Hand-over after the customer visit: a wooden robot that climbs along a cord

The customer makes wooden construction kits and wants a bull for its animal range: a battery robot that hangs under a cord and climbs along it hand over hand, with two hooked arms. Schools and parents buy it for children of ten and over. They want the drive left in view, so that a child can see why it moves. Volume is 20,000 kits a year.

What it must do
- Climb a taut 2 mm braided polyester cord, indoors, on slopes up to 8 degrees, and cover 2 m in a minute. It carries only itself.
- Stay where it is on the cord when switched off.
- Run on two AA cells (IEC LR6), changed without tools. Electrical rating: 3 V, 2 W.
- Weigh at most 130 g with cells, because the cord is often tied between two chairs.
- Fit a classroom shelf bay 175 mm high, 95 mm wide and 90 mm along the cord, wherever the arms have stopped.
- Survive a child's 10 N downward tug on the body while it hangs, and an arm being forced round by hand.

How it is built
- The child builds it from loose parts with fingers and one cross-head screwdriver. No glue, no soldering.
- Its wheels should serve again in the child's own inventions, with the same cord as a belt.

The customer's limits
- The packing line can do one hand-press job per kit, and no other assembly.
- The laser line keeps one setting all year, though the wood's thickness varies from batch to batch.
- The tool room can take on at most six new moulds for this model, all small.

**Design reasoning**

**What the cord and the child ask for**

Three load cases matter. In normal use one hook carries the whole robot, about 1 N. In a tug, one hook carries 10 N more, so I size the load path for 11 N. The third case is an arm forced round while the drive stands still: something must give way harmlessly.

The cord should run over the middle of the body, or the robot hangs crooked. Each leg stands outside the body, so its hook reaches about 29 mm inward, and that lever sets most of the joint forces.

**Making two arms walk**

Each leg turns on a crank pin and slides on a cross shaft 35 mm below the crankshaft. The pins stand half a turn apart. The lower hook carries and sweeps back while the other swings forward above the cord. A rocker link could guide the leg instead, but needs another link and pivot per side. A slot costs no piece.

The throw is 10 mm. With these legs it is at most 157 mm from the top of the raised hook to the bottom of the lower foot. A 20 mm throw makes that at least 177 mm, over the bay's 175. A 5 mm throw lets the hooks collide: passing, they are 20 mm apart in height and clear each other by about 5 mm, and half the throw takes away 10 mm of height.

On a level cord each hook carries through about 55 mm, so a turn gives 110 mm if nothing slips. The pin-to-guide distance runs from 25 to 45 mm. The 30 mm slot leaves the shaft 4 mm spare at each end.

**Gearing that holds when switched off**

A small 130 motor could lie across the body with spur gears. Its 25 mm can and 10 mm of shaft need 35 mm between the walls, which makes the robot 99 mm wide. It would also roll back when switched off. I stand the motor upright behind the crankshaft, with the walls 20.4 mm apart, and use a worm and a 50-tooth wheel.

- Needed: the body rises about 11 mm per radian at the hardest point, so 1 N × 11 mm = 11 mN·m. With friction I estimate 14 to 21.
- Given: 1.3 mN·m × 50 × 35% efficiency = just under 23 mN·m continuously, and 3.2 × 50 × 35% = 56 stalled.

A drive that passes under half its power forwards does not run backwards, so the worm locks. The slow winding, 5,000 rpm free, turns the crank at 100 rpm free and 60 at rated torque. A faster one would risk the hooks skidding or hopping off.

**A wheel that slips before it breaks**

With the worm locked, a forced arm loads one tooth, which bears about 0.25 N·m. The acetal wheel is therefore pressed onto plain wire and slips at about 0.17 N·m new and 0.08 aged, above the motor's stall. This is the packing line's one press job. A headed shoulder on the shaft locates the wheel.

**Shafts, cranks and what keeps them on**

Both shafts and the pins are 2 mm C45 wire, headed where they need a stop and running in 2.2 mm holes in the wood. A ground flat at each end of the crankshaft drives the crank and sets its angle, so the two cranks stand opposed without any adjusting.

The cranks are 36 mm grooved ABS pulleys. Plain arms would do for climbing, but could not serve again as belt wheels. The 2 mm cord sits with its centre 0.3 mm inside the rim.

In a tug the hook tries to tip the leg: 11 N × 28 mm / 25 mm = 12 N outward at the pin and inward at the guide. Two soft HDPE collars on each pin hold an estimated 24 N when aged, 16 with the widest bores, and only 12 if the wire is at its thinnest too. Each pin therefore needs a third collar, for 18 N, and is long enough for it. A 17 mm HDPE pulley on the guide shaft takes the inward thrust and holds about 17 N. Behind it, three collars in a row fill all but 0.6 mm of the 9.6 mm to the wall, so the thrust reaches the wall whatever they grip. A single collar would hold only about 12 N when aged, which leaves no margin, and the pulley's own 17 N falls to 11 with the widest bore, and to 8.5 on the thinnest wire.

**Wood that joins without glue**

A moulded body would need large tools, so body and arms are 2.5 mm plywood: 17 pieces in 11 shapes, all laser-cut. Slots grip their tabs by the ends, 0.08 mm tight, since that length doesn't depend on the sheet. Across the sheet they are 2.6 mm wide, with four nibs 2.42 mm apart that a thick tab crushes.

Loaded joints have a split tab. A 2.2 mm screw spreads it, and the head laps the slotted plate. The hook's heel bears on the leg 8 mm below its screw, so a tug draws that screw with 11 × 29 / 8 = 40 N; I estimate that it holds 53 to 70. The leg sees 11 × 28 = 308 N·mm on a 12.8 × 2.5 mm section at the pin hole, or 23 MPa. Thin plywood bears that along its face grain but not across it, so the grain must run up the leg.

**Hooks that find the cord**

A bare plywood edge would rest on 2.5 mm of cord and let the robot twist. Two liners, 15 mm wide along the cord, make a V of 100 degrees. They reach 29 mm towards the leg and 18 mm the other way, to catch a cord that swings. On an 8 degree slope the V needs a friction coefficient of only tan 8° × sin 50° = 0.11.

**Moulds and bought parts**

There are five small moulds: worm (PA6), wheel (acetal), crank pulley (ABS), guide pulley and collar (HDPE). One collar serves all sixteen places, counting the third on each pin. Stiff plastics grip the wire by crush ribs; the soft ones take it in a plain bore.

Bought are the motor with a 15 mm knurled shaft, a two-cell holder with knife switch and leads, ten screws, the cells and the cord. The cells, 46 of about 100 g, hang under the body and keep the robot upright.

**Leads and order of building**

Two leads leave the holder's front, enter an arch at the foot of the face and are twisted onto the motor's tags. Their slack stops about 29 mm above the base's underside; the wheel's lowest tooth is at 36.5.

The child fits the plates and worm to the motor, adds the crankshaft, and closes the two walls over them. Base, holder, leads and faces follow, then the guide shaft, cranks and arms. A 0.6 mm card sets the legs' play. The cells go in last, from below. To reach the wiring, the front face pulls off.

**Check against the brief**

- 2 m in a minute at 8 degrees: to be tested. Swinging freely I expect 50 to 90 mm a turn; at 60 rpm the lower figure takes 40 s.
- Holding when off: met by calculation; to be tested with a worn worm.
- Size: met, 157 × 85 × 78 mm at the worst crank angles, against 175 × 95 × 90, and 170 mm high if the open switch blade hangs straight down.
- Mass: met, about 100 g by estimate, against 130.
- 3 V, 2 W: met in use, at 3 V × 0.3 A = 0.9 W, but missed in a stall: the motor then draws 3² / 4.4 Ω = 2.05 W, just over, and nothing breaks the current. To stay within 2 W the circuit needs 3² / 2 = 4.5 Ω, so the fuse or a new winding must add 0.1 Ω. The holder must come with a resettable fuse at its plus terminal, against shorted leads; its rating has to be worked out, and it costs some torque. It may not trip at a stall's 0.68 A, little more than twice the current in use, so the stalled motor's heat must be tested.
- AA cells without tools: met; they snap in from below, past clips that lap each by 0.4 mm.
- 10 N tug: to be tested. The crankshaft is the weak spot: 11 N × 15.4 mm + 12 N × 10 mm = 290 N·mm, or 370 MPa in 2 mm wire. Where the flat begins, 11 N × 12 mm + 12 N × 10 mm = 252 N·mm meet a section of only 0.48 mm³ in its weak direction: at most 525 MPa, since the thrust always bends it the stiffer way. Plain C45 may yield at about 340, so this shaft must be ordered hardened and tempered to well above these stresses. A hand's full pull would bend it. The crank's press fit must also hold the 12 N along the shaft. At the guide the three collars carry it to the wall, though the pulley may first slip 0.6 mm.
- Forced arm: to be tested. With the ±0.035 mm of the other press bores, the tightest wheel might slip only at about 0.27 N·m, where a tooth gives; the loosest, aged, would only just carry the stall torque. The wheel's bore is therefore held to ±0.01 mm, and the moulder sorts the wheels on gauge pins if need be. With the wire's ±0.015 that halves the spread, from 0.05 to 0.025 mm. By proportion the tightest then slips at (0.17 + 0.27) / 2 = 0.22 N·m, below the tooth's 0.25, and the loosest, aged, at about (0.08 + 0.056) / 2 = 0.068, above the stall's 0.056. Slip tests on new and aged wheels must confirm both, and may still shift the bore's middle size. At 0.22 N·m the crank pin pushes with 22 N, which bends the shaft at its flat with 22 N × 12 mm / 0.48 mm³ = 550 MPa, besides the twist; its steel must be chosen for this too.
- Fingers and screwdriver: met in layout; push-on forces to be tried with children.
- Wheels used again: met for the cord groove, but the crank pulleys need a shaft with a flat, such as the kit's own crankshaft.
- Drive in view: met. Cranks, legs and the wheel's rim show, and the rear face has a window, 14 mm wide, from 12 to 57 mm above the base's underside. Behind it stand the motor, from 11.6 to 36.6, and the worm, from 42.6 to 52.6. Without it they would be seen only from above or with a face off, and from above a plate hides most of the motor. The window costs the rear face mouth and nostrils.
- Bull's look: met. The wheel stands 5.5 mm out of the face as the nose.
- One press job and at most six moulds: met, with one and five.
- Varying wood: to be tried on several batches. Sheets over 2.6 mm won't enter the slots, so the customer must tell us the range, and the slots be widened if it goes higher.

**No fuse yet, and a wheel still to be tested**

The model below still lacks the fuse, the third collar on each pin and a hardened crankshaft. Those, the wheel's slip tests and the other open points above hold up its release.

design.py (build123d, millimetres) builds the pieces and their assembly, and ends with product, the parts list, where each made piece names the folder of its shop programs. Its other words: bodies: what moves as one, the first standing still; joins: how the copies of a body hold; joints: a tree, each at 0 in the pose drawn; holds_by: the pair that keeps a setting, or hand, or load; lifts_off: kept on by its weight, or free to be pulled out; stops: copies that meet at the end of a range; loops: pins that close a linkage; couples: gears, screws, belts and cables; followers: pushed along until they touch; cables: drawn only; order: each copy with the way it comes from, and how far; show: about six seconds of the product at work; stands: false if it is held, hung or bolted down; mounted: what a wall, door or bench holds; along: threaded on before the wire is fixed; in_place: wound, tied or threaded where it sits; yearly: how many are made in a year; spec: the ratings, loads, sizes and flows of such a product; turn: leaves its place by turning; drives: what moves each axis; tools: tool points with their payload; tolerances: datums, sizes and fits that matter, by piece. Part 1 of 2:

FILE: design.py
"""Rope-climbing robot: a plywood kit whose two hooked arms walk it along a cord, hand over hand."""
import math

from build123d import *


SIDES = (-1, 1)                 # left, right

# ---- Plywood and its joints
PLY = 2.5
GRIP = 0.08                     # a slot grips its tab by the ends, which are cut to size whatever the sheet's thickness
SLOT_EASE, NIB_R = 0.1, 1       # across the sheet it is easy, but for four nibs that a thick tab crushes
TAB_LEAD = 0.4                  # lead-in on the corners of a tab
LONG_TAB, MID_TAB, SHORT_TAB, TIP_TAB = 10, 8.5, 6, 5
SLIT_W = 1.4                    # a screw spreads a split tab in its slot, and laps the slotted plate with its head
TIP_ROOM = 0.4
TAB_SHORT = 0.3                 # a split tab ends inside its slot, so that the head clamps the plate
SCREW_D, SCREW_L, PILOT_D = 2.2, 6, 1.4         # 4 of full thread in each slit
BASE_SCREW_L, COUNTERSINK_D = 6.5, 4.6          # 3 of full thread in a wall; countersunk, as the holder lies flat on these two heads
BASE_HEAD_D, BASE_SCREW_PITCH = 3.8, 0.8        # ISO 7050 ST2.2

# ---- Shafts and what is pressed onto them
SHAFT_D, SHAFT_LEAD = 2, 0.3
PRESS_BORE, BORE_LEAD = 1.9, 0.3        # the bore of toy gears and pulleys for 2 mm shafts
BORE_RIBS, BORE_RIB_H, BORE_RIB_R = 6, 0.04, 0.4    # in the stiff plastics only crush ribs are that tight, and a hub strains by under 2%
BORE_BAND, WIRE_BAND = 0.035, 0.015     # plus or minus: a press bore with its ribs, gauged over their crests, and the drawn wire
RUN_HOLE = 2.2
DRAFT, ROOT_R = 1, 0.4                  # on hubs, rims and collars

# ---- Body: heights count from the underside of the base
BASE_Z = 21.1                   # above the toes of the lower foot
INSIDE_W = 20.4                 # between the walls, for a 130 motor
WALL_X = (INSIDE_W + PLY) / 2
WALL_OUT = WALL_X + PLY / 2
DEPTH, WALL_TOP, WALL_R = 30, 69, 3
FACE_TABS = (20, 54.5)
SHAFT_Y, CRANK_H, GUIDE_DROP = -10, 49.5, 35
GUIDE_H = CRANK_H - GUIDE_DROP
BASE_W, BASE_L, BASE_R = 32.5, 29.5, 4
FIXING_Y = 11.5                 # the holder's two screws

# ---- Face: points of its right half
FACE_W, FACE_R = 33, 5
SHOULDER_H, SHOULDER, WAIST = 33, (15.6, 38), (13.1, 42.3)
CHEEK, TEMPLE = (16.6, 53.5), (14.6, 63)
HORN_BELLY, HORN_TIP, HORN_FLAT = (18.9, 76.5), (17.2, 83.5), 1.2
HORN_ROOT, BROW, PARTING_H = (12.6, 71.6), (4.1, 74.1), 70
HORN_ROOT_R, BROW_R = 2.5, 1
ARCH_W, ARCH_H, ARCH_R = 5.6, 5, 1
EYE, EYE_D = (7.9, 65), 2.2
NOSTRIL, NOSTRIL_W, NOSTRIL_L = (6.1, 42.2), 2, 5.2
MOUTH_CORNER, MOUTH_R, LIP_UPPER, LIP_LOWER = (13.6, 35.1), 0.15, 33, 31.1
NOSE_W, NOSE_L = 2.7, 28
WINDOW_W, WINDOW_L, WINDOW_R, WINDOW_H = 14, 45, 2, 34.5        # in the rear face only, in place of mouth and nostrils

# ---- Worm drive, 50 to 1
MODULE, TEETH, PRESSURE_ANGLE = 0.5, 50, 20
BACKLASH, TOOTH_ROOT_R = 0.15, 0.12     # straight teeth need room for the worm's lead angle
# The wheel is the drive's slip clutch. On plain wire its hub holds 0.17 N m when new and 0.08 when aged:
# more than the motor's stall, and less than the 0.25 that a tooth bears when an arm is forced against the locked worm
WHEEL_W, WHEEL_HUB_L = 1.5, 7
WHEEL_BORE_BAND = 0.01                  # plus or minus: closer than other press bores, so that the tightest wheel slips at about 0.22
WORM_D, WORM_L = 6, 10
WORM_LEAD = math.pi * MODULE            # one start, right-handed
WORM_PITCH_R = WORM_D / 2 - MODULE
WORM_SEAT, WORM_VENT_D = 9, 1.2         # the motor's shaft fills the bore to this step, 2 past the mesh
MOTOR_Y = SHAFT_Y + MODULE * TEETH / 2 + WORM_PITCH_R

# ---- 130 motor and its two plates
MOTOR_D, MOTOR_FLATS, MOTOR_L, MOTOR_CAP_L, MOTOR_R = 20, 15, 25, 5, 1
NOSE_BOSS_D, NOSE_BOSS_L = 6, 1.6
TAIL_BOSS_D, TAIL_BOSS_L, TAIL_FLAT = 10, 2, 3.8
MOTOR_SHAFT_OUT, SLEEVE_D = 15, 2.05    # the long shaft, knurled for a worm
BOSS_EASE, MOTOR_ROOM = 0.1, 0.4        # in the plates' holes, and under the upper plate
MOTOR_H = 36.6                  # its front face
WORM_H = MOTOR_H + MOTOR_SHAFT_OUT - WORM_SEAT      # its lower end
TAG_X, TAG_W, TAG_T, TAG_OUT, TAG_DROP = 5, 2, 0.3, 3, 22.5
PLATE_W, PLATE_R = 15.4, 1.5
PLATE_WAIST, WAIST_L, LOBE_L = 11.5, 10.5, 14.5
PLATE_HEIGHTS = (MOTOR_H + MOTOR_ROOM + PLY / 2, MOTOR_H - MOTOR_L - PLY / 2)

# ---- Cranks and guide
CRANK_R = 10
CRANK_ANGLE = -25               # the right pin, up from straight ahead
CRANK_PHASE = 180
GUIDE_L = 70
PIN_L, PIN_HEAD_D, PIN_HEAD_H, PIN_NECK = 20, 3.6, 1, 0.2
PULLEY_D, PULLEY_W, PULLEY_RIM = 36, 4.2, 3
GROOVE_DEPTH, GROOVE_MOUTH, GROOVE_FLOOR = 1.7, 2.6, 0.8
WEB, RIB_W, CRANK_ARM_W = 1.2, 1, 1.6
PULLEY_DISH = (PULLEY_W - WEB) / 2      # the recess on each side of the web
BOSS_D, BOSS_H, PULLEY_HUB_D = 4.2, 5, 5
SPARE_HOLE_R, SPARE_HOLE_D, SPARE_BOSS_D = 5, 1.5, 3.5
SPACER_D, SPACER_W, SPACER_RIM = 17, 4.2, 2.6
COLLAR_D, COLLAR_L = 5, 3       # two in a row keep each leg on its pin, and three pass its thrust from the spacer to the wall
LEG_X = 26.8                    # inner face of a leg
SIDE_PLAY, END_PLAY = 0.3, 0.3  # on each side of a leg, and of the crankshaft
THRUST_X = LEG_X - SIDE_PLAY
KEEPER_X = LEG_X + PLY + SIDE_PLAY
CRANKSHAFT_L = 48
PULLEY_X = CRANKSHAFT_L / 2     # a pulley's outer face
STAND_OFF = THRUST_X - PULLEY_X     # the pin's boss spaces the leg and its screw head off the rim
# Nothing stands proud of the wire where a wheel or collar must pass. A flat on each end of the crankshaft drives a pulley and
# sets its pin opposite the other; the pulley stops on the flat's end, and shuts in the collar that runs on the wall
FLAT_Y, FLAT_END_BAND = 0.5, 0.1
FLAT_L = PULLEY_X - (WALL_OUT + END_PLAY + COLLAR_L)
STOP_D, STOP_L = 3.4, 1         # a headed shoulder stops the worm wheel in the middle

# ---- Leg and foot: lengths count from the crank pin, and from the foot's slot
LEG_W, LEG_UP, LEG_DOWN, LEG_TOP_R, LEG_END_R = 15, 24.5, 59, 5, 1
GUIDE_SLOT_L, GUIDE_SLOT_W = 30, 2.4
HOOK_UP = 15
HEEL, HEEL_W, HEEL_R = 13, 8, 2
TOE_ROOT, TOE_BALL, TOE_TIP, FOOT_W = 20, 22.5, 26, 13.4
TOES, TOE_PITCH, TOE_POINT, CLEFT_ROOT, CLEFT_W = 5, 2.8, 0.6, 0.3, 0.9

# ---- Hook: outward from the leg's outer face, and up from the middle of its tab
# The heel bears on the leg 8 below the screw: a tug of 10 N draws the screw with 37 N, and it holds 53 to 70
HOOK_HEEL, HOOK_HEEL_R, HEEL_EDGE_R = (9.3, -8.5), 4, 0.5
WRIST_H, ELBOW_IN, ELBOW_OUT, ELBOW_R = 10.5, (2.6, 23.3), (13.2, 24.8), 4
APEX, CROWN, CROWN_R = (-29, 52.7), (-28.5, 60.8), 7
FINGER_SLOPE, FINGER_L, FINGER_W, FINGER_R = 37, 24, 4, 1.8
ARM_SLOPE = math.degrees(math.atan2(APEX[1] - ELBOW_IN[1], ELBOW_IN[0] - APEX[0]))
ARM_WAY, FINGER_WAY = -ARM_SLOPE, 180 + FINGER_SLOPE        # the two inner edges, seen from the apex
LONG_SEAT, SHORT_SEAT = 22.5, 14.7          # the liners' tabs, from the apex
LINER_W, LINER_END_W, LINER_END_R = 15, 10.5, 4.8
LONG_LINER_L, SHORT_LINER_L = 39.5, 22      # their round ends, from the apex
TONGUE_W, LINER_GAP, LINER_R = 5.5, 0.4, 1.5
SADDLE_L = 14.5                             # of the cord that a pair of liners covers

# ---- Holder for two AA cells (IEC LR6) with a knife switch: depths count from its back
HOLDER_W, HOLDER_L, HOLDER_H, HOLDER_R, HOLDER_EDGE_R = 31.5, 58, 14, 2.5, 0.6
HOLDER_FRONT, FRONT_WALL, REAR_WALL = -25.5, 1.6, 3
HOLDER_FLANGE, HOLDER_WAIST = 3, 0.3
SIDE_H, CLIP_L, CLIP_TIP_L, CLIP_BARB = 9.5, 22, 16, 0.4    # the sides are low, but for a clip in the middle
BAY_FRONT, BAY_REAR = HOLDER_FRONT + FRONT_WALL, HOLDER_FRONT + HOLDER_L - REAR_WALL
HOLDER_FLOOR, SPINE_W = 1.2, 4.8
CELL_D, CELL_L, CELL_EDGE, CELL_CAP_D, CELL_CAP_H = 14.3, 50.3, 0.4, 5.1, 1.2
CELL_X, CELL_DROP, BAY_D = 7.4, 8.4, 14.5
HOLDER_HOLES, HOLDER_HOLE_D = (-FIXING_Y, -3.5, 4, FIXING_Y), 2.4
HOLDER_SLOT_Y, HOLDER_SLOT_L = 21, 4
VENT_L, VENT_W, VENT_Y = 6, 0.8, -22
LEAD_HOLE_D, LEAD_HOLE_DROP, LEAD_D = 4.2, 2, 1.4
LOOP_H = 28                     # the leads' slack lies behind the face, well under the worm wheel
EYELET_D, EYELET_BORE, BUTTON_D, BUTTON_H = 2.4, 1.5, 5, 0.5
RECESS_D, RECESS_DEPTH = 7.5, 0.6
PLUS_STAR_D, MINUS_STAR_D, PETALS, PETAL_T = 6, 4.4, 6, 0.4
TAIL_D, TAIL_L, TAIL_RISE = 0.4, 4, 17      # a wire's end, caught under the star
SPRING_WIRE = 0.5
SPRING_L = BAY_REAR - BAY_FRONT - CELL_L - BUTTON_H     # fitted; 10 when free
SWITCH_SLOT, SWITCH_Y = 1.2, BAY_REAR + REAR_WALL / 2
BLADE_L, BLADE_W, BLADE_T, SWITCH_SWING = 31, 4.4, 0.4, 120
BLADE_PINCH, PIVOT_PLAY = 0.08, 0.05        # between the contacts' cheeks, and on the pivot

# ---- Cord
CORD_D, CORD_AHEAD, CORD_BEHIND = 2, 120, 160       # a taut, straight stretch of it
SWEEP = 35                      # the hooks reach this far ahead of the robot's middle, and behind it
CORD_DENT = 0.15                # the robot's weight presses a saddle into the braid

FLOOR = (Align.CENTER, Align.CENTER, Align.MIN)


def polar(r, angle, start=(0, 0)):
    return (start[0] + r * math.cos(math.radians(angle)), start[1] + r * math.sin(math.radians(angle)))


def corners(sketch, *points):
    """The corners of a sketch that lie at these points."""
    return [sketch.vertices().sort_by_distance((*p, 0))[0] for p in points]


def both(*points):
    """The points and their mirror images about the Y axis."""
    return [(side * x, y) for x, y in points for side in SIDES]


def tab(width, height=PLY):
    """A tab that stands on the X axis."""
    with BuildSketch() as shape:
        Rectangle(width, height, align=(Align.CENTER, Align.MIN))
        chamfer(shape.vertices().group_by(Axis.Y)[-1], TAB_LEAD)
    return shape.sketch


def slit(screw_l=SCREW_L):
    """The screw slit of a split tab."""
    with BuildSketch() as shape:
        with Locations((0, PLY)):
            Rectangle(SLIT_W, screw_l + TIP_ROOM, align=(Align.CENTER, Align.MAX))
    return shape.sketch


def slot(length):
    """The slot, along Y, for a tab of this length."""
    with BuildSketch() as shape:
        Rectangle(PLY + SLOT_EASE, length - GRIP)
        with GridLocations(PLY - GRIP + 2 * NIB_R, length / 2, 2, 2):
            Circle(NIB_R, mode=Mode.SUBTRACT)
    return shape.sketch


def at(x, y, turn=0):
    return Location((x, y, 0), (0, 0, turn))


# ---------------------------------------------------------------- Plywood
def face_outline():
    """The horned face, with eyes, lead arch and four slots."""
    horn_out, horn_in = (HORN_TIP[0] + HORN_FLAT / 2, HORN_TIP[1]), (HORN_TIP[0] - HORN_FLAT / 2, HORN_TIP[1])
    with BuildSketch() as face:
        with BuildLine():
            Polyline((0, 0), (FACE_W / 2, 0), (FACE_W / 2, SHOULDER_H))
            ThreePointArc((FACE_W / 2, SHOULDER_H), SHOULDER, WAIST)
            ThreePointArc(WAIST, CHEEK, TEMPLE)
            ThreePointArc(TEMPLE, HORN_BELLY, horn_out)
            Polyline(horn_out, horn_in, HORN_ROOT, BROW)
            TangentArc((0, PARTING_H), BROW, tangent=(1, 0))
            Line((0, PARTING_H), (0, 0))
        make_face()
        fillet(corners(face, (FACE_W / 2, 0)), FACE_R)
        fillet(corners(face, HORN_ROOT), HORN_ROOT_R)
        fillet(corners(face, BROW), BROW_R)
        mirror(about=Plane.YZ)
        SlotOverall(2 * ARCH_H, ARCH_W, rotation=90, mode=Mode.SUBTRACT)
        fillet(corners(face, *both((ARCH_W / 2, 0))), ARCH_R)
        with Locations(*both(EYE)):
            Circle(EYE_D / 2, mode=Mode.SUBTRACT)
        with Locations(*both(*[(WALL_X, h) for h in FACE_TABS])):
            add(slot(LONG_TAB), mode=Mode.SUBTRACT)
    return face.sketch


def nostril():
    with BuildSketch() as shape:
        with BuildLine():
            for side in SIDES:
                ThreePointArc((0, -NOSTRIL_L / 2), (side * NOSTRIL_W / 2, 0), (0, NOSTRIL_L / 2))
        make_face()
        fillet(shape.vertices(), NOSTRIL_W / 4)
    return shape.sketch


def mouth():
    left, right = both(MOUTH_CORNER)
    with BuildSketch() as shape:
        with BuildLine():
            for lip in (LIP_UPPER, LIP_LOWER):
                ThreePointArc(left, (0, lip), right)
        make_face()
        fillet(shape.vertices(), MOUTH_R)
    return shape.sketch


def make_front_face():
    with BuildPart() as part:
        with BuildSketch():
            add(face_outline())
            with Locations((0, CRANK_H)):       # the worm wheel's rim stands out as the nose
                Rectangle(NOSE_W, NOSE_L, mode=Mode.SUBTRACT)
            with Locations(*both(NOSTRIL)):
                add(nostril(), mode=Mode.SUBTRACT)
            add(mouth(), mode=Mode.SUBTRACT)
        extrude(amount=PLY)
    return part.part


def make_rear_face():
    with BuildPart() as part:
        with BuildSketch():
            add(face_outline())
            with Locations((0, WINDOW_H)):      # the motor and worm show through it
                RectangleRounded(WINDOW_W, WINDOW_L, WINDOW_R, mode=Mode.SUBTRACT)
        extrude(amount=PLY)
    return part.part


def make_side_wall():
    with BuildPart() as part:
        with BuildSketch():
            with Locations((0, PLY)):
                RectangleRounded(DEPTH, WALL_TOP - PLY, WALL_R, align=(Align.CENTER, Align.MIN))
            with Locations(*[at(side * DEPTH / 2, h, -side * 90) for side in SIDES for h in FACE_TABS]):
                add(tab(LONG_TAB))
            with Locations(at(0, PLY, 180)):
                add(tab(MID_TAB, PLY - TAB_SHORT))
                add(slit(BASE_SCREW_L), mode=Mode.SUBTRACT)
            RegularPolygon(COUNTERSINK_D / 2 + TAB_SHORT, 4, mode=Mode.SUBTRACT)     # room for the countersunk head
            with Locations((SHAFT_Y, CRANK_H), (SHAFT_Y, GUIDE_H)):
                Circle(RUN_HOLE / 2, mode=Mode.SUBTRACT)
            with Locations(*[at(MOTOR_Y, h, 90) for h in PLATE_HEIGHTS]):
                add(slot(MID_TAB), mode=Mode.SUBTRACT)
        extrude(amount=PLY)
    return part.part


def make_base():
    with BuildPart() as part:
        with BuildSketch():
            RectangleRounded(BASE_W, BASE_L, BASE_R)
            with Locations(*both((WALL_X, 0))):
                add(slot(MID_TAB), mode=Mode.SUBTRACT)
        extrude(amount=PLY)
        with Locations((0, -FIXING_Y), (0, FIXING_Y)):
            Cylinder(PILOT_D / 2, PLY, align=FLOOR, mode=Mode.SUBTRACT)
        with Locations(*both((WALL_X, 0))):
            Cone(COUNTERSINK_D / 2, 0, COUNTERSINK_D / 2, align=FLOOR, mode=Mode.SUBTRACT)
    return part.part


PLATE_TABS = [at(side * INSIDE_W / 2, 0, -side * 90) for side in SIDES]


def make_upper_motor_plate():
    with BuildPart() as part:
        with BuildSketch() as plate:
            Rectangle(INSIDE_W, PLATE_W)
            with Locations(at(0, PLATE_W / 2, 180), at(0, -PLATE_W / 2)):       # the waist clears the worm wheel
                Polygon((-LOBE_L / 2, 0), (LOBE_L / 2, 0), (WAIST_L / 2, (PLATE_W - PLATE_WAIST) / 2), (-WAIST_L / 2, (PLATE_W - PLATE_WAIST) / 2), align=None, mode=Mode.SUBTRACT)
            fillet(plate.vertices(), PLATE_R)
            with Locations(*PLATE_TABS):
                add(tab(MID_TAB, PLY - TAB_SHORT))
                add(slit(), mode=Mode.SUBTRACT)
            Circle((NOSE_BOSS_D + BOSS_EASE) / 2, mode=Mode.SUBTRACT)       # front boss of a 130 motor
        extrude(amount=PLY)
    return part.part


def tail_boss(ease=0):
    """The rear boss of a 130 motor; its flat takes the motor's torque."""
    with BuildSketch() as shape:
        Circle((TAIL_BOSS_D + ease) / 2)
        with Locations((0, -TAIL_FLAT - ease / 2)):
            Rectangle(TAIL_BOSS_D, TAIL_BOSS_D, align=(Align.CENTER, Align.MAX), mode=Mode.SUBTRACT)
    return shape.sketch


def make_lower_motor_plate():
    with BuildPart() as part:
        with BuildSketch():
            RectangleRounded(INSIDE_W, PLATE_W, PLATE_R)
            with Locations(*PLATE_TABS):
                add(tab(MID_TAB))
            add(tail_boss(BOSS_EASE), mode=Mode.SUBTRACT)
        extrude(amount=PLY)
    return part.part


def make_leg():
    with BuildPart() as part:
        with BuildSketch() as leg:
            with Locations((0, -LEG_DOWN)):
                Rectangle(LEG_W, LEG_DOWN + LEG_UP, align=(Align.CENTER, Align.MIN))
            fillet(leg.vertices().group_by(Axis.Y)[-1], LEG_TOP_R)
            fillet(leg.vertices().group_by(Axis.Y)[0], LEG_END_R)
            with Locations(at(0, -LEG_DOWN, 180)):
                add(tab(SHORT_TAB, PLY - TAB_SHORT))
                add(slit(), mode=Mode.SUBTRACT)
            Circle(RUN_HOLE / 2, mode=Mode.SUBTRACT)
            with Locations((0, -GUIDE_DROP)):       # longer than the stroke: the guide shaft never meets its ends
                SlotOverall(GUIDE_SLOT_L, GUIDE_SLOT_W, rotation=90, mode=Mode.SUBTRACT)
            with Locations((0, HOOK_UP)):
                add(slot(LONG_TAB), mode=Mode.SUBTRACT)
        extrude(amount=PLY)
    return part.part


def make_foot():
    toes = []
    for k in range(TOES):
        x = (k - (TOES - 1) / 2) * TOE_PITCH
        toes += [(x - TOE_POINT / 2, -TOE_TIP), (x + TOE_POINT / 2, -TOE_TIP)]
        if k < TOES - 1:
            cleft = x + TOE_PITCH / 2
            toes += [(cleft - CLEFT_W / 2, -TOE_BALL), (cleft - CLEFT_ROOT / 2, -TOE_ROOT), (cleft + CLEFT_ROOT / 2, -TOE_ROOT), (cleft + CLEFT_W / 2, -TOE_BALL)]
    with BuildPart() as part:
        with BuildSketch() as foot:
            Polygon((HEEL_W / 2, HEEL), (-HEEL_W / 2, HEEL), (-FOOT_W / 2, -TOE_BALL), *toes, (FOOT_W / 2, -TOE_BALL), align=None)
            fillet(foot.vertices().group_by(Axis.Y)[-1], HEEL_R)
            add(slot(SHORT_TAB), mode=Mode.SUBTRACT)
        extrude(amount=PLY)
    return part.part


def make_hook():
    tip_in = polar(FINGER_L, FINGER_WAY, APEX)
    tip_out = polar(FINGER_W, FINGER_WAY - 90, tip_in)
    heel_in = (0, HOOK_HEEL[1])
    with BuildPart() as part:
        with BuildSketch() as hook:
            Polygon(heel_in, HOOK_HEEL, ELBOW_OUT, CROWN, tip_out, tip_in, APEX, ELBOW_IN, (0, WRIST_H), align=None)
            fillet(corners(hook, HOOK_HEEL), HOOK_HEEL_R)
            fillet(corners(hook, ELBOW_IN, ELBOW_OUT), ELBOW_R)
            fillet(corners(hook, CROWN, (0, WRIST_H)), CROWN_R)
            fillet(corners(hook, tip_in, tip_out), FINGER_R)
            fillet(corners(hook, heel_in), HEEL_EDGE_R)
            with Locations(at(0, 0, 90)):
                add(tab(LONG_TAB, PLY - TAB_SHORT))
                add(slit(), mode=Mode.SUBTRACT)
            with Locations(at(*polar(LONG_SEAT, ARM_WAY, APEX), ARM_WAY + 180)):
                add(tab(SHORT_TAB))
            with Locations(at(*polar(SHORT_SEAT, FINGER_WAY, APEX), FINGER_WAY)):
                add(tab(TIP_TAB))
        extrude(amount=PLY)
    return part.part


def liner_blank(start, end):
    """A tapered liner, along Y from the hook's apex."""
    with BuildSketch() as liner:
        Polygon((-LINER_W / 2, start), (LINER_W / 2, start), (LINER_END_W / 2, end), (-LINER_END_W / 2, end), align=None)
        fillet(liner.vertices().group_by(Axis.Y)[-1], LINER_END_R)
        fillet(liner.vertices().group_by(Axis.Y)[0], LINER_R)
    return liner.sketch


def make_long_liner():
    with BuildPart() as part:
        with BuildSketch():
            add(liner_blank(PLY + LINER_GAP, LONG_LINER_L))
            with Locations(at(0, PLY + LINER_GAP, 180)):
                add(tab(TONGUE_W))
            with Locations((0, LONG_SEAT)):
                add(slot(SHORT_TAB), mode=Mode.SUBTRACT)
        extrude(amount=PLY)
    return part.part


def make_short_liner():
    with BuildPart() as part:
        with BuildSketch():
            add(liner_blank(LINER_GAP, SHORT_LINER_L))
            with Locations((0, LINER_GAP)):         # notch for the long liner's tongue
                Rectangle(TONGUE_W + LINER_GAP, 2 * PLY, mode=Mode.SUBTRACT)
            with Locations((0, SHORT_SEAT)):
                add(slot(TIP_TAB), mode=Mode.SUBTRACT)
        extrude(amount=PLY)
    return part.part


# ---------------------------------------------------------------- Mouldings
def taper(height):
    return height * math.tan(math.radians(DRAFT))


def press_bore(z0, z1, ribbed=True, blind=False):
    """A bore for a 2 mm shaft, with a lead-in at each open end. Only soft polyethylene takes it without ribs."""
    r = PRESS_BORE / 2
    mouths = [Location((0, 0, z0)), Location((0, 0, z1), (180, 0, 0))]
    with BuildPart() as bore:
        with BuildSketch(Plane.XY.offset(z0)):
            Circle(r + BORE_RIB_H if ribbed else r)
            if ribbed:
                with PolarLocations(r + BORE_RIB_R, BORE_RIBS, start_angle=180 / BORE_RIBS):
                    Circle(BORE_RIB_R, mode=Mode.SUBTRACT)
        extrude(amount=z1 - z0)
        with Locations(*mouths[:1 if blind else 2]):
            Cone(r + BORE_LEAD, r - BORE_LEAD, 2 * BORE_LEAD, align=FLOOR)
    return bore.part


def keyed_bore(length):
    """A press bore with a flat on its +Y side, which the shaft enters at the top."""
    with BuildPart() as bore:
        add(press_bore(0, length))
        with BuildSketch(Plane.YZ):
            Polygon((FLAT_Y, 0), (SHAFT_D, 0), (SHAFT_D, length), (FLAT_Y + BORE_LEAD, length), (FLAT_Y, length - BORE_LEAD), align=None)
        extrude(amount=SHAFT_D, both=True, mode=Mode.SUBTRACT)
    return bore.part


def grooved_wheel(diameter, width, rim):
    """A grooved rim from z = 0 to width, with a web in its middle."""
    r, mid, dish, web_top = diameter / 2, width / 2, (width - WEB) / 2, (width + WEB) / 2
    with BuildPart() as wheel:
        with BuildSketch(Plane.XZ) as section:
            Polygon((0, dish), (r - rim, dish), (r - rim + taper(dish), 0), (r, 0),
                    (r, mid - GROOVE_MOUTH / 2), (r - GROOVE_DEPTH, mid - GROOVE_FLOOR / 2), (r - GROOVE_DEPTH, mid + GROOVE_FLOOR / 2), (r, mid + GROOVE_MOUTH / 2),
                    (r, width), (r - rim + taper(width - web_top), width), (r - rim, web_top), (0, web_top), align=None)
            fillet(corners(section, (r - rim, dish), (r - rim, web_top), *[(r - GROOVE_DEPTH, mid + side * GROOVE_FLOOR / 2) for side in SIDES]), ROOT_R)
        revolve(axis=Axis.Z)
    return wheel.part


def boss(height, diameter=BOSS_D):
    """A drafted boss with a round root, standing on z = 0."""
    r = diameter / 2
    with BuildPart() as part:
        with BuildSketch(Plane.XZ) as half:
            Polygon((0, -ROOT_R), (r + ROOT_R, -ROOT_R), (r + ROOT_R, 0), (r, 0), (r - taper(height), height), (0, height), align=None)
            fillet(corners(half, (r, 0)), 0.9 * ROOT_R)
        revolve(axis=Axis.Z)
    return part.part


def rib(length, height, width=RIB_W):
    """A rib with round roots, standing on z = 0 along +X."""
    half = width / 2
    with BuildPart() as part:
        with BuildSketch(Plane.YZ) as section:
            Polygon((0, -ROOT_R), (half + ROOT_R, -ROOT_R), (half + ROOT_R, 0), (half, 0), (half, height), (0, height), align=None)
            fillet(corners(section, (half, 0)), 0.9 * ROOT_R)
            mirror(about=Plane.YZ)
        extrude(amount=length)
    return part.part


def hub(z0, web_bottom, web_top, z1, diameter=BOSS_D):
    """A boss on each side of a web."""
    with BuildPart() as part:
        with Locations((0, 0, web_top)):
            add(boss(z1 - web_top, diameter))
        with Locations(Location((0, 0, web_bottom), (180, 0, 0))):
            add(boss(web_bottom - z0, diameter))
    return part.part


def make_crank_pulley():
    """z = 0 is the face toward the leg. The other face has a cross of ribs, with a boss round each hole."""
    web_top = PULLEY_DISH + WEB
    spare = [*[polar(SPARE_HOLE_R, a) for a in (0, 90, 180, 270)], *[polar(CRANK_R, a) for a in (90, 180, 270)]]
    with BuildPart() as part:
        add(grooved_wheel(PULLEY_D, PULLEY_W, PULLEY_RIM))
        with Locations((0, 0, web_top)):
            with PolarLocations(0, 4):
                add(rib(PULLEY_D / 2 - PULLEY_RIM + RIB_W / 2, PULLEY_DISH))
            with Locations(*spare):
                add(boss(PULLEY_DISH, SPARE_BOSS_D))
        # The crank's arm is a rib on both faces, from the hub to the pin's boss
        with Locations((0, 0, web_top), Location((0, 0, PULLEY_DISH), (180, 0, 0))):
            add(rib(CRANK_R, PULLEY_DISH, CRANK_ARM_W))
        with Locations(Location((SPARE_HOLE_R, 0, PULLEY_DISH), (180, 0, 0))):
            add(boss(PULLEY_DISH, SPARE_BOSS_D))
        add(hub(0, PULLEY_DISH, web_top, FLAT_L, PULLEY_HUB_D))
        add(keyed_bore(FLAT_L), mode=Mode.SUBTRACT)
        with Locations((CRANK_R, 0)):
            add(hub(-STAND_OFF, PULLEY_DISH, web_top, BOSS_H))
            add(press_bore(-STAND_OFF, BOSS_H), mode=Mode.SUBTRACT)
        with Locations(*spare):
            Cylinder(SPARE_HOLE_D / 2, PULLEY_W, align=FLOOR, mode=Mode.SUBTRACT)
    return part.part


def make_spacer_pulley():
    """Natural polyethylene, on which the leg slides easily; aged, it holds 17 N of the leg's thrust on plain wire."""
    dish = (SPACER_W - WEB) / 2
    with BuildPart() as part:
        add(grooved_wheel(SPACER_D, SPACER_W, SPACER_RIM))
        add(hub(0, dish, dish + WEB, SPACER_W))
        add(press_bore(0, SPACER_W, ribbed=False), mode=Mode.SUBTRACT)
    return part.part


def make_collar():
    """Soft, and 0.1 tight all round: aged, each still holds 12 N along plain wire."""
    with BuildPart() as part:
        Cone(COLLAR_D / 2, COLLAR_D / 2 - taper(COLLAR_L), COLLAR_L, align=FLOOR)
        fillet(part.edges().sort_by(Axis.Z)[-1], ROOT_R)
        add(press_bore(0, COLLAR_L, ribbed=False), mode=Mode.SUBTRACT)
    return part.part


def wheel_outline():
    """Involute teeth, one of them on the X axis."""
    pitch_r = MODULE * TEETH / 2
    base_r = pitch_r * math.cos(math.radians(PRESSURE_ANGLE))
    radii = (pitch_r - 1.25 * MODULE, pitch_r, pitch_r + MODULE)

    def involute(r):
        angle = math.acos(base_r / r)
        return math.tan(angle) - angle

    half = [math.degrees((WORM_LEAD / 2 - BACKLASH / 2) / (2 * pitch_r) + involute(pitch_r) - involute(r)) for r in radii]
    with BuildSketch() as wheel:
        with BuildLine():
            for k in range(TEETH):
                rising, falling = ([polar(r, 360 * k / TEETH + way * h) for r, h in zip(radii, half)] for way in SIDES)
                ThreePointArc(*rising)
                Line(rising[-1], falling[-1])
                ThreePointArc(*falling)
                Line(falling[0], polar(radii[0], 360 * (k + 1) / TEETH - half[0]))
        make_face()
        fillet(wheel.vertices().filter_by(lambda v: math.hypot(v.X, v.Y) < pitch_r), TOOTH_ROOT_R)
    return wheel.sketch


def make_worm_wheel():
    with BuildPart() as part:
        extrude(wheel_outline(), amount=WHEEL_W / 2, both=True)
        add(hub(-WHEEL_HUB_L / 2, -WHEEL_W / 2, WHEEL_W / 2, WHEEL_HUB_L / 2))
        add(press_bore(-WHEEL_HUB_L / 2, WHEEL_HUB_L / 2), mode=Mode.SUBTRACT)
    return part.part


def worm_groove():
    """One right-hand turn of the worm's groove, which starts on the X axis."""
    slope = math.tan(math.radians(PRESSURE_ANGLE))
    root_r, top_r = WORM_PITCH_R - 1.25 * MODULE, WORM_D / 2 + 0.1
    half = [(r, WORM_LEAD / 4 + BACKLASH / 4 + (r - WORM_PITCH_R) * slope) for r in (root_r, top_r)]
    with BuildPart() as groove:
        with BuildLine() as path:
            Helix(WORM_LEAD, WORM_LEAD, WORM_PITCH_R)
        with BuildSketch(Plane.XZ) as gap:
            Polygon(*[(r, -z) for r, z in half], *half[::-1], align=None)
            fillet(gap.vertices().group_by(Axis.X)[0], TOOTH_ROOT_R)
        sweep(path=path.line, is_frenet=True)
    return groove.part


def make_worm():
    groove = worm_groove()
    with BuildPart() as part:
        Cylinder(WORM_D / 2, WORM_L, align=FLOOR, rotation=(0, 0, 45))
        chamfer(part.edges().filter_by(GeomType.CIRCLE), 1.5 * MODULE)
        for turn in range(-1, math.ceil(WORM_L / WORM_LEAD) + 1):
            with Locations((0, 0, turn * WORM_LEAD)):
                add(groove, mode=Mode.SUBTRACT)
        add(press_bore(0, WORM_SEAT, blind=True), mode=Mode.SUBTRACT)
        Cylinder(WORM_VENT_D / 2, WORM_L, align=FLOOR, mode=Mode.SUBTRACT)
    return part.part


# ---------------------------------------------------------------- Steel
def shaft_profile(length, *shoulder):
    """Half of a wire shaft with chamfered ends, as (radius, z)."""
    r = SHAFT_D / 2
    end = [(r, length / 2 - SHAFT_LEAD), (r - SHAFT_LEAD, length / 2), (0, length / 2)]
    return [*[(x, -z) for x, z in reversed(end)], *shoulder, *end]


STOP_Z = -WHEEL_HUB_L / 2
CRANKSHAFT_PROFILE = shaft_profile(CRANKSHAFT_L, (SHAFT_D / 2, STOP_Z - STOP_L - PIN_NECK), (SHAFT_D / 2 + PIN_NECK, STOP_Z - STOP_L), (STOP_D / 2, STOP_Z - STOP_L),
                                   (STOP_D / 2, STOP_Z), (SHAFT_D / 2 + PIN_NECK, STOP_Z), (SHAFT_D / 2, STOP_Z + PIN_NECK))
GUIDE_PROFILE = shaft_profile(GUIDE_L)


def make_crankshaft():
    with BuildPart() as part:
        with BuildSketch(Plane.XZ):
            Polygon(*CRANKSHAFT_PROFILE, align=None)
        revolve(axis=Axis.Z)
        with Locations(*[(0, FLAT_Y, side * (CRANKSHAFT_L - FLAT_L) / 2) for side in SIDES]):
            Box(SHAFT_D, SHAFT_D, FLAT_L, align=(Align.CENTER, Align.MIN, Align.CENTER), mode=Mode.SUBTRACT)
    return part.part


def make_guide_shaft():
    with BuildPart() as part:
        with BuildSketch(Plane.XZ):
            Polygon(*GUIDE_PROFILE, align=None)
        revolve(axis=Axis.Z)
    return part.part


PIN_PROFILE = [(0, -PIN_L), (SHAFT_D / 2 - SHAFT_LEAD, -PIN_L), (SHAFT_D / 2, SHAFT_LEAD - PIN_L), (SHAFT_D / 2, -PIN_NECK), (SHAFT_D / 2 + PIN_NECK, 0),
               (PIN_HEAD_D / 2, 0), (PIN_HEAD_D / 2, PIN_HEAD_H - SHAFT_LEAD), (PIN_HEAD_D / 2 - SHAFT_LEAD, PIN_HEAD_H), (0, PIN_HEAD_H)]


def make_crank_pin():
    with BuildPart() as part:
        with BuildSketch(Plane.XZ):
            Polygon(*PIN_PROFILE, align=None)
        revolve(axis=Axis.Z)
    return part.part


# ---------------------------------------------------------------- Bought parts
def make_screw():
    """Tapping screw; pan head with a cross recess, after ISO 7049."""
    d, length = SCREW_D, SCREW_L
    head_r, head_h = 0.95 * d, 0.83 * d
    with BuildPart() as part:
        with BuildSketch(Plane.XZ) as half:
            Polygon((0, -length), (0.1 * d, -length), (d / 2, 0.8 * d - length), (d / 2, 0), (head_r, 0), (head_r, head_h), (0, head_h), align=None)
            fillet(corners(half, (head_r, head_h)), 0.45 * d)
        revolve(axis=Axis.Z)
        for plane in (Plane.XZ, Plane.YZ):
            with BuildSketch(plane):
                Polygon((-0.55 * d, head_h), (-0.15 * d, d / 4), (0.15 * d, d / 4), (0.55 * d, head_h), align=None)
            extrude(amount=d / 8, both=True, mode=Mode.SUBTRACT)
    return part.part


def make_base_screw():
    """Countersunk tapping screw with a cross recess, ISO 7050."""
    d, length, head_r = SCREW_D, BASE_SCREW_L, BASE_HEAD_D / 2
    with BuildPart() as part:
        with BuildSketch(Plane.XZ):
            Polygon((0, -length), (0.1 * d, -length), (d / 2, 0.8 * d - length), (d / 2, -d / 2), (head_r, head_r - d), (head_r, 0), (0, 0), align=None)
        revolve(axis=Axis.Z)
        for plane in (Plane.XZ, Plane.YZ):
            with BuildSketch(plane):
                Polygon((-0.45 * d, 0), (-0.15 * d, -d / 2), (0.15 * d, -d / 2), (0.45 * d, 0), align=None)
            extrude(amount=d / 8, both=True, mode=Mode.SUBTRACT)
    return part.part


def motor_section():
    with BuildSketch() as shape:
        Circle(MOTOR_D / 2)
        Rectangle(MOTOR_D, MOTOR_FLATS, mode=Mode.INTERSECT)
    return shape.sketch


def make_motor():
    """The steel can; z = 0 is its front face."""
    with BuildPart() as part:
        extrude(motor_section(), amount=MOTOR_CAP_L - MOTOR_L)
        fillet(part.edges().group_by(Axis.Z)[-1], MOTOR_R)
        Cylinder(NOSE_BOSS_D / 2, NOSE_BOSS_L, align=FLOOR)
        Cylinder(SLEEVE_D / 2, 2 * MOTOR_L, mode=Mode.SUBTRACT)
    return part.part


def make_motor_cap():
    """The brush cap; z = 0 is its back."""
    with BuildPart() as part:
        extrude(motor_section(), amount=MOTOR_CAP_L)
        extrude(tail_boss(), amount=-TAIL_BOSS_L)
        Cylinder(SLEEVE_D / 2, MOTOR_CAP_L, align=FLOOR, mode=Mode.SUBTRACT)
    return part.part


def make_motor_tag():
    with BuildPart() as part:
        Box(TAG_W, TAG_OUT, TAG_T, align=(Align.CENTER, Align.MAX, Align.CENTER))
        fillet(part.edges().filter_by(Axis.Z).group_by(Axis.Y)[0], 0.4 * TAG_W)
        with Locations((0, TAG_W / 2 - TAG_OUT)):
            Cylinder(TAG_W / 4, TAG_T, mode=Mode.SUBTRACT)
    return part.part


def make_motor_shaft():
    with BuildPart() as part:
        with Locations((0, 0, -MOTOR_L)):
            Cylinder(SHAFT_D / 2, MOTOR_L + MOTOR_SHAFT_OUT, align=FLOOR)
        chamfer(part.edges().sort_by(Axis.Z)[-1], SHAFT_LEAD)
    return part.part


def across(y):
    """A plane across the holder, whose normal points to the rear and whose Y points down."""
    return Plane((0, y, 0), x_dir=(1, 0, 0), z_dir=(0, 1, 0))


CELL_AXES = both((CELL_X, CELL_DROP))


def make_cell_holder():
    """z = 0 is its back, which lies against the base; the cells go in from below."""
    with BuildPart() as part:
        for start, length, inset in ((HOLDER_FRONT, HOLDER_FLANGE, 0), (HOLDER_FRONT, HOLDER_L, HOLDER_WAIST), (BAY_REAR, REAR_WALL, 0)):
            with BuildSketch(across(start)):
                RectangleRounded(HOLDER_W - 2 * inset, HOLDER_H, HOLDER_R + inset, align=(Align.CENTER, Align.MIN))
            extrude(amount=length)
        fillet(part.edges().group_by(Axis.Y)[0], HOLDER_EDGE_R)
        side_l = BAY_REAR - HOLDER_FRONT - HOLDER_FLANGE
        with BuildSketch(Plane.YZ):                 # the sides are cut down round their clips
            with Locations((BAY_REAR - side_l / 2, -SIDE_H)):
                Rectangle(side_l, HOLDER_H, align=(Align.CENTER, Align.MAX))
                Polygon(*both((CLIP_L / 2, 0)), *reversed(both((CLIP_TIP_L / 2, SIDE_H - HOLDER_H))), align=None, mode=Mode.SUBTRACT)
        extrude(amount=HOLDER_W, both=True, mode=Mode.SUBTRACT)
        with BuildSketch(across(BAY_FRONT)):
            with Locations(*CELL_AXES):
                Circle(BAY_D / 2)
            with Locations((0, CELL_DROP)):
                Rectangle(2 * (CELL_X - CLIP_BARB) + CELL_D, HOLDER_H, align=(Align.CENTER, Align.MIN))
            with Locations((0, HOLDER_FLOOR)):
                Rectangle(SPINE_W, HOLDER_H, align=(Align.CENTER, Align.MIN))
        extrude(amount=BAY_REAR - BAY_FRONT, mode=Mode.SUBTRACT)
        with BuildSketch(across(HOLDER_FRONT)):
            with Locations(*CELL_AXES):
                Circle(EYELET_D / 2)
        extrude(amount=HOLDER_L, mode=Mode.SUBTRACT)
        with BuildSketch(across(HOLDER_FRONT)):
            with Locations(*CELL_AXES):
                Circle(RECESS_D / 2)
        extrude(amount=RECESS_DEPTH, mode=Mode.SUBTRACT)
        with BuildSketch(across(HOLDER_FRONT)):     # way out for the leads
            with Locations((0, LEAD_HOLE_DROP / 2)):
                SlotCenterToCenter(LEAD_HOLE_DROP, LEAD_HOLE_D, rotation=90)
        extrude(amount=FRONT_WALL + LEAD_D, mode=Mode.SUBTRACT)
        with BuildSketch(across(SWITCH_Y)):         # slot for the switch blade
            with Locations((HOLDER_R, CELL_DROP - BUTTON_D / 2 - BUTTON_H)):
                Rectangle(HOLDER_W, HOLDER_H, align=(Align.CENTER, Align.MIN))
        extrude(amount=SWITCH_SLOT / 2, both=True, mode=Mode.SUBTRACT)
        with BuildSketch():
            with Locations(*[(0, y) for y in HOLDER_HOLES], *both((CELL_X, HOLDER_HOLES[2]))):
                Circle(HOLDER_HOLE_D / 2)
            with Locations((0, HOLDER_SLOT_Y)):
                SlotOverall(HOLDER_SLOT_L, HOLDER_HOLE_D, rotation=90)
            with Locations(*both((CELL_X, VENT_Y))):
                Rectangle(VENT_L, VENT_W)
        extrude(amount=-CELL_DROP / 2, mode=Mode.SUBTRACT)
    return part.part


def eyelet(star_d, tail_angle):
    """A contact button inside the front wall, its shank split into a star outside. z = 0 is the wall's inner face."""
    shank = FRONT_WALL - RECESS_DEPTH
    with BuildPart() as part:
        Cylinder(BUTTON_D / 2, BUTTON_H, align=FLOOR)
        with BuildSketch():
            Circle(EYELET_D / 2)
        extrude(amount=-shank)
        with BuildSketch(Plane.XY.offset(-shank)):
            Circle(0.32 * star_d)
            with PolarLocations(star_d / 3, PETALS):
                RectangleRounded(star_d / 3, star_d / 4, star_d / 12)
        extrude(amount=-PETAL_T)
        with Locations(at(0, 0, -tail_angle) * Location((0.3 * star_d, 0, -shank - PETAL_T / 2), (0, 90 + TAIL_RISE, 0))):
            Cylinder(TAIL_D / 2, TAIL_L, align=FLOOR)
        with BuildSketch():
            Circle(EYELET_BORE / 2)
        extrude(amount=-FRONT_WALL, mode=Mode.SUBTRACT)
    return part.part


def make_plus_terminal():
    return eyelet(PLUS_STAR_D, 30)


def make_minus_terminal():
    return eyelet(MINUS_STAR_D, 60)


def make_switch_contact():
    """A rivet through the rear wall, with two cheeks that squeeze the blade. z = 0 is the wall's inner face."""
    cheek = (SWITCH_SLOT - BLADE_T + BLADE_PINCH) / 2
    with BuildPart() as part:
        Cylinder(BUTTON_D / 2, BUTTON_H, align=FLOOR)
        with Locations((0, 0, -REAR_WALL)):
            Cylinder(EYELET_D / 2, REAR_WALL, align=FLOOR)
        with Locations(*[(0, 0, -REAR_WALL / 2 + side * (SWITCH_SLOT - cheek) / 2) for side in SIDES]):
            Cylinder(BUTTON_D / 2, cheek)
    return part.part


def make_switch_blade():
    with BuildPart() as part:
        with BuildSketch():
            with Locations((BLADE_L / 2 - BLADE_W / 2, 0)):
                SlotOverall(BLADE_L, BLADE_W)
            Circle((EYELET_D + PIVOT_PLAY) / 2, mode=Mode.SUBTRACT)
            with Locations((2 * CELL_X, -BLADE_W / 2)):     # it closes onto the shank of the second contact
                SlotCenterToCenter(BLADE_W, EYELET_D, rotation=90, mode=Mode.SUBTRACT)
        extrude(amount=BLADE_T / 2, both=True)
    return part.part


def make_contact_spring():
    """Its first coil is held by the contact's button."""
    with BuildPart() as part:
        Cylinder(BUTTON_D / 2 + SPRING_WIRE, SPRING_L, align=FLOOR)
        Cylinder(BUTTON_D / 2, SPRING_L, align=FLOOR, mode=Mode.SUBTRACT)
    return part.part


def make_cell():
    with BuildPart() as part:
        Cylinder(CELL_D / 2, CELL_L - CELL_CAP_H, align=FLOOR)
        chamfer(part.edges().filter_by(GeomType.CIRCLE), CELL_EDGE)
        Cylinder(CELL_CAP_D / 2, CELL_L, align=FLOOR)
    return part.part


def make_cord():
    with BuildPart() as part:
        with Locations((0, 0, -CORD_AHEAD)):
            Cylinder(CORD_D / 2, CORD_AHEAD + CORD_BEHIND, align=FLOOR)
    return part.part


# ---------------------------------------------------------------- Places
BODY = Pos(0, 0, BASE_Z)
CRANK_AT = (0, SHAFT_Y, BASE_Z + CRANK_H)
GUIDE_AT = (0, SHAFT_Y, BASE_Z + GUIDE_H)
MOTOR_AT = BODY * Pos(0, MOTOR_Y, MOTOR_H)


def pin_angle(side, crank=0):
    return CRANK_ANGLE + (CRANK_PHASE if side < 0 else 0) - crank


def pin_at(side, x=LEG_X, crank=0):
    ahead, up = polar(CRANK_R, pin_angle(side, crank))
    return (side * x, SHAFT_Y - ahead, CRANK_AT[2] + up)


def on_shaft(centre, side, x, way=1):
    """A place at x on one side of a cross shaft; its Z points outward, or inward for way = -1."""
    return Plane((side * x, *centre[1:]), x_dir=(0, -1, 0), z_dir=(side * way, 0, 0)).location


def pulley_at(side):
    ahead, up = polar(1, pin_angle(side))
    return Plane((side * PULLEY_X, *CRANK_AT[1:]), x_dir=(0, -ahead, up), z_dir=(-side, 0, 0)).location


def leg_axes(side, crank=0):
    """At the crank pin, on the leg's middle plane, with Z up the leg."""
    x, y, z = pin_at(side, LEG_X + PLY / 2, crank)
    return Pos(x, y, z) * Rot(-math.degrees(math.atan2(y - GUIDE_AT[1], z - GUIDE_AT[2])), 0, 0)


def outward(side):
    return leg_axes(side) * Rot(0, 0, 90 - side * 90)


def leg_at(side):
    return outward(side) * Plane.YZ.offset(-PLY / 2).location


def hook_at(side):
    return outward(side) * Pos(PLY / 2, PLY / 2, HOOK_UP) * Plane.XZ.location


def liner_at(side, way, hand):
    """Under the hook's edge that leaves the apex this way."""
    normal, along = Vector(polar(1, way + hand * 90)), Vector(polar(1, way))
    return hook_at(side) * Plane((*APEX, PLY / 2), x_dir=along.cross(normal), z_dir=normal).location


def foot_at(side):
    return leg_axes(side) * Pos(0, 0, -LEG_DOWN - PLY)


def in_holder(side, y, way):
    """On a cell's axis, with Z to the rear, or to the front for way = -1."""
    return BODY * Plane((side * CELL_X, y, -CELL_DROP), x_dir=(1, 0, 0), z_dir=(0, way, 0)).location

def saddle(side, edge, crank=0):
    """The cord's centre in a hook, under the front (-1), the middle (0) or the rear (1) of its liners."""
    half_angle = (360 + ARM_WAY - FINGER_WAY) / 2
    height = polar((PLY + CORD_D / 2) / math.sin(math.radians(half_angle)), FINGER_WAY + half_angle, APEX)[1]
    return (leg_axes(side, crank) * Pos(-side * (LEG_X + PLY / 2), edge * SADDLE_L / 2, HOOK_UP + height + CORD_DENT)).position


CORD_AT = (saddle(-1, 1) + saddle(1, -1)) / 2
CORD_WAY = (saddle(-1, 1) - saddle(1, -1)).normalized()
CORD_END = CORD_AT - CORD_AHEAD * CORD_WAY


def gait(turns, stride=15):
    """Crank angle, travel along the cord and lift (degrees about its end): the lower hook carries and doesn't slip."""
    def lift(point):
        return (point - CORD_END).get_signed_angle(CORD_WAY, Vector(1, 0, 0))

    travel = 0
    for crank in range(-stride, -360 * turns - 1, -stride):
        carrier = max(SIDES, key=lambda side: lift(saddle(side, 0, crank + stride / 2)))
        travel += (saddle(carrier, 0, crank + stride) - saddle(carrier, 0, crank)).dot(CORD_WAY)
        yield crank, travel, max(lift(saddle(side, edge, crank)) for side in SIDES for edge in SIDES)


if __name__ == "__main__":
    wall, leg, hook, foot = make_side_wall(), make_leg(), make_hook(), make_foot()
    long_liner, short_liner = make_long_liner(), make_short_liner()
    pulley, spacer, collar, pin = make_crank_pulley(), make_spacer_pulley(), make_collar(), make_crank_pin()
    screw, base_screw = make_screw(), make_base_screw()
    tag, contact, spring, cell = make_motor_tag(), make_switch_contact(), make_contact_spring(), make_cell()
    assembly = Compound(children=[
        BODY * Plane.XZ.offset(DEPTH / 2).location * make_front_face(),  # Front face-1
        BODY * Plane.XZ.offset(-DEPTH / 2 - PLY).location * make_rear_face(),  # Rear face-1
        *[BODY * Plane.YZ.offset(s * WALL_X - PLY / 2).location * wall for s in SIDES],  # Side wall
        BODY * make_base(),  # Base-1
        MOTOR_AT * Pos(0, 0, MOTOR_ROOM) * make_upper_motor_plate(),  # Upper motor plate-1
        MOTOR_AT * Pos(0, 0, -MOTOR_L - PLY) * make_lower_motor_plate(),  # Lower motor plate-1
        MOTOR_AT * make_motor(),  # Motor-1
        MOTOR_AT * Pos(0, 0, -MOTOR_L) * make_motor_cap(),  # Motor cap-1
        *[MOTOR_AT * Pos(s * TAG_X, -MOTOR_FLATS / 2, -TAG_DROP) * tag for s in SIDES],  # Motor tag
        MOTOR_AT * make_motor_shaft(),  # Motor shaft-1
        BODY * Pos(0, MOTOR_Y, WORM_H) * Rot(0, 0, -90 - 360 * (CRANK_H - WORM_H) / WORM_LEAD) * make_worm(),  # Worm-1
        on_shaft(CRANK_AT, 1, 0) * make_worm_wheel(),  # Worm wheel-1
        pulley_at(-1) * Pos(0, 0, PULLEY_X) * make_crankshaft(),  # Crankshaft-1
        on_shaft(GUIDE_AT, 1, 0) * make_guide_shaft(),  # Guide shaft-1
        *[pulley_at(s) * pulley for s in SIDES],  # Crank pulley
        *[pulley_at(s) * Pos(CRANK_R, 0, BOSS_H) * pin for s in SIDES],  # Crank pin
        *[on_shaft(GUIDE_AT, s, THRUST_X, -1) * spacer for s in SIDES],  # Spacer pulley
        *[on_shaft(CRANK_AT, s, WALL_OUT + END_PLAY) * collar for s in SIDES],  # Collar
        *[on_shaft(pin_at(s), s, KEEPER_X) * collar for s in SIDES],  # Collar
        *[on_shaft(GUIDE_AT, s, x) * collar for x in (WALL_OUT, KEEPER_X) for s in SIDES],  # Collar
        *[on_shaft(pin_at(s), s, KEEPER_X + COLLAR_L) * collar for s in SIDES],  # Collar
        *[on_shaft(GUIDE_AT, s, WALL_OUT + k * COLLAR_L) * collar for k in (1, 2) for s in SIDES],  # Collar
        *[leg_at(s) * leg for s in SIDES],  # Leg
        *[hook_at(s) * hook for s in SIDES],  # Hook
        *[liner_at(s, ARM_WAY, -1) * long_liner for s in SIDES],  # Long liner
        *[liner_at(s, FINGER_WAY, 1) * short_liner for s in SIDES],  # Short liner
        *[foot_at(s) * foot for s in SIDES],  # Foot
        *[MOTOR_AT * Pos(s * WALL_OUT, 0, MOTOR_ROOM + PLY / 2) * Rot(0, s * 90, 0) * screw for s in SIDES],  # Screw
        *[BODY * Pos(0, s * FIXING_Y, -HOLDER_FLOOR) * Rot(180, 0, 0) * screw for s in SIDES],  # Screw
        *[outward(s) * Pos(-PLY / 2, 0, HOOK_UP) * Rot(0, -90, 0) * screw for s in SIDES],  # Screw
        *[foot_at(s) * Rot(180, 0, 0) * screw for s in SIDES],  # Screw
        *[BODY * Pos(s * WALL_X, 0, COUNTERSINK_D / 2 - SCREW_D) * Rot(180, 0, 0) * base_screw for s in SIDES],  # Base screw
        BODY * make_cell_holder(),  # Cell holder-1
        in_holder(1, BAY_FRONT, 1) * make_plus_terminal(),  # Plus terminal-1
        in_holder(-1, BAY_FRONT, 1) * make_minus_terminal(),  # Minus terminal-1
        *[in_holder(s, BAY_REAR, -1) * contact for s in SIDES],  # Switch contact
        in_holder(-1, SWITCH_Y, 1) * make_switch_blade(),  # Switch blade-1
        in_holder(-1, BAY_FRONT, 1) * spring,  # Contact spring-1
        in_holder(1, BAY_REAR, -1) * spring,  # Contact spring-2
        in_holder(-1, BAY_FRONT + SPRING_L, 1) * cell,  # Cell-1
        in_holder(1, BAY_REAR - SPRING_L, -1) * cell,  # Cell-2
        Plane(CORD_AT, z_dir=CORD_WAY).location * make_cord(),  # Cord-1
    ])


def made(folder, material, finish):
    return {"folder": folder, "material": material, "finish": finish}


def press_bores(*points, band=BORE_BAND):
    return [{"at": list(point), "size": [-band, band]} for point in points]


def wire_seats(*heights):
    return [{"at": [SHAFT_D / 2, 0, z], "size": [-WIRE_BAND, WIRE_BAND]} for z in heights]


def pair(name, first=1):
    return [f"{name}-{first}", f"{name}-{first + 1}"]


def step(copies, way, travel=40):
    return {"put": [copies] if isinstance(copies, str) else copies, "from": list(way), "travel": travel}


def swung_in(copy, side, swing=10):
    """The long liner goes in tongue first, and then swings onto its tab."""
    lifted = liner_at(side, ARM_WAY - swing, -1)
    return {"put": [copy], "turn": {"at": list(lifted.position), "axis": list(hook_at(side).z_axis.direction), "angle": -swing},
            "path": [list(lifted.y_axis.direction * 1.5 * PLY), list(hook_at(side).z_axis.direction * LINER_W)]}


def lead(side, finish):
    """From a terminal up through the holder's front edge, half a twist round its mate, in at the face's arch, and in a slack loop over the guide shaft to a motor tag."""
    x, floor = side * 0.55 * LEAD_D, PLY + 0.65 * LEAD_D
    tag_y = MOTOR_Y - MOTOR_FLATS / 2 - TAG_OUT + TAG_W / 2
    rise_y = (SHAFT_Y - SHAFT_D / 2 - DEPTH / 2) / 2
    bend_r = (tag_y - rise_y) / 2
    arch_r = floor + LEAD_HOLE_DROP
    way = [((side * (CELL_X - BUTTON_D / 2), BAY_FRONT + LEAD_D / 2, LEAD_D - CELL_DROP), (-side, 0, 0.5)),
           ((x, BAY_FRONT, -LEAD_HOLE_DROP), (0, 0, 1)),
           ((0, *polar(arch_r + x, 135, (BAY_FRONT + arch_r, -LEAD_HOLE_DROP))), (-side * 0.4, 1, 1)),
           ((-x, -DEPTH / 2 - PLY, floor), (0, 1, 0)),
           ((-x, -DEPTH / 2, floor + LEAD_D / 4), (0, 1, 0.4)),
           ((-side * TAG_X / 2, rise_y, floor + bend_r), (-side * 0.4, 0, 1)),
           ((-side * TAG_X, rise_y, LOOP_H - bend_r), (0, 0, 1)),
           ((-side * TAG_X, rise_y + bend_r, LOOP_H), (0, 1, 0)),
           ((-side * TAG_X, tag_y, LOOP_H - bend_r), (0, 0, -1)),
           ((-side * TAG_X, tag_y, MOTOR_H - TAG_DROP), (0, 0, -1))]
    return {"d": LEAD_D, "finish": finish, "through": [["body", list((BODY * Pos(p)).position), list(heading)] for p, heading in way]}


def side_steps(n, side, arm):
    """All that goes onto the two shafts on one side."""
    out = side * RIGHT
    return [
        step([f"Collar-{n}", f"Collar-{n + 4}"], out),
        *[step(f"Collar-{n + k}", out) for k in (10, 12)],      # they back the spacer pulley
        step(f"Spacer pulley-{n}", out),
        {"group": f"crank {n}", "steps": [{"put": [f"Crank pulley-{n}"]}, step(f"Crank pin-{n}", -out)]},
        step(f"@crank {n}", out),
        {"group": arm, "steps": [
            {"put": [f"Hook-{n}"]},
            step(f"Short liner-{n}", liner_at(side, FINGER_WAY, 1).z_axis.direction, 10),
            swung_in(f"Long liner-{n}", side),
            step(f"Leg-{n}", -out, 10),
            step(f"Screw-{n + 4}", -out, 10),
            step(f"Foot-{n}", -leg_axes(side).z_axis.direction),
            step(f"Screw-{n + 6}", -leg_axes(side).z_axis.direction)]},
        step(f"@{arm}", out, 80),
        step([f"Collar-{n + 2}", f"Collar-{n + 6}"], out),      # each pushed up to a card 0.6 thick, which leaves the leg its play
        step(f"Collar-{n + 8}", out),
    ]


RIGHT, AHEAD, UP = Vector(1, 0, 0), Vector(0, -1, 0), Vector(0, 0, 1)
ARMS = [(1, -1, "left arm"), (2, 1, "right arm")]
PLYWOOD = ["Front face", "Rear face", "Side wall", "Base", "Upper motor plate", "Lower motor plate", "Leg", "Hook", "Long liner", "Short liner", "Foot"]
GRAMS = 100
STALL_TORQUE, SLIP_TORQUE = 0.056, 0.17     # N m at the crank: of the motor, and of the worm wheel on its shaft
TUG = 10
MOTOR = "130 brushed DC motor 3 V 2 W, 5000 rpm, anisotropic magnets, 15 mm knurled shaft"
HOLDER = "2 x AA cell holder 3 V with knife switch and leads"

product = {
    "name": "Wooden rope-climbing robot",
    "yearly": 20000,
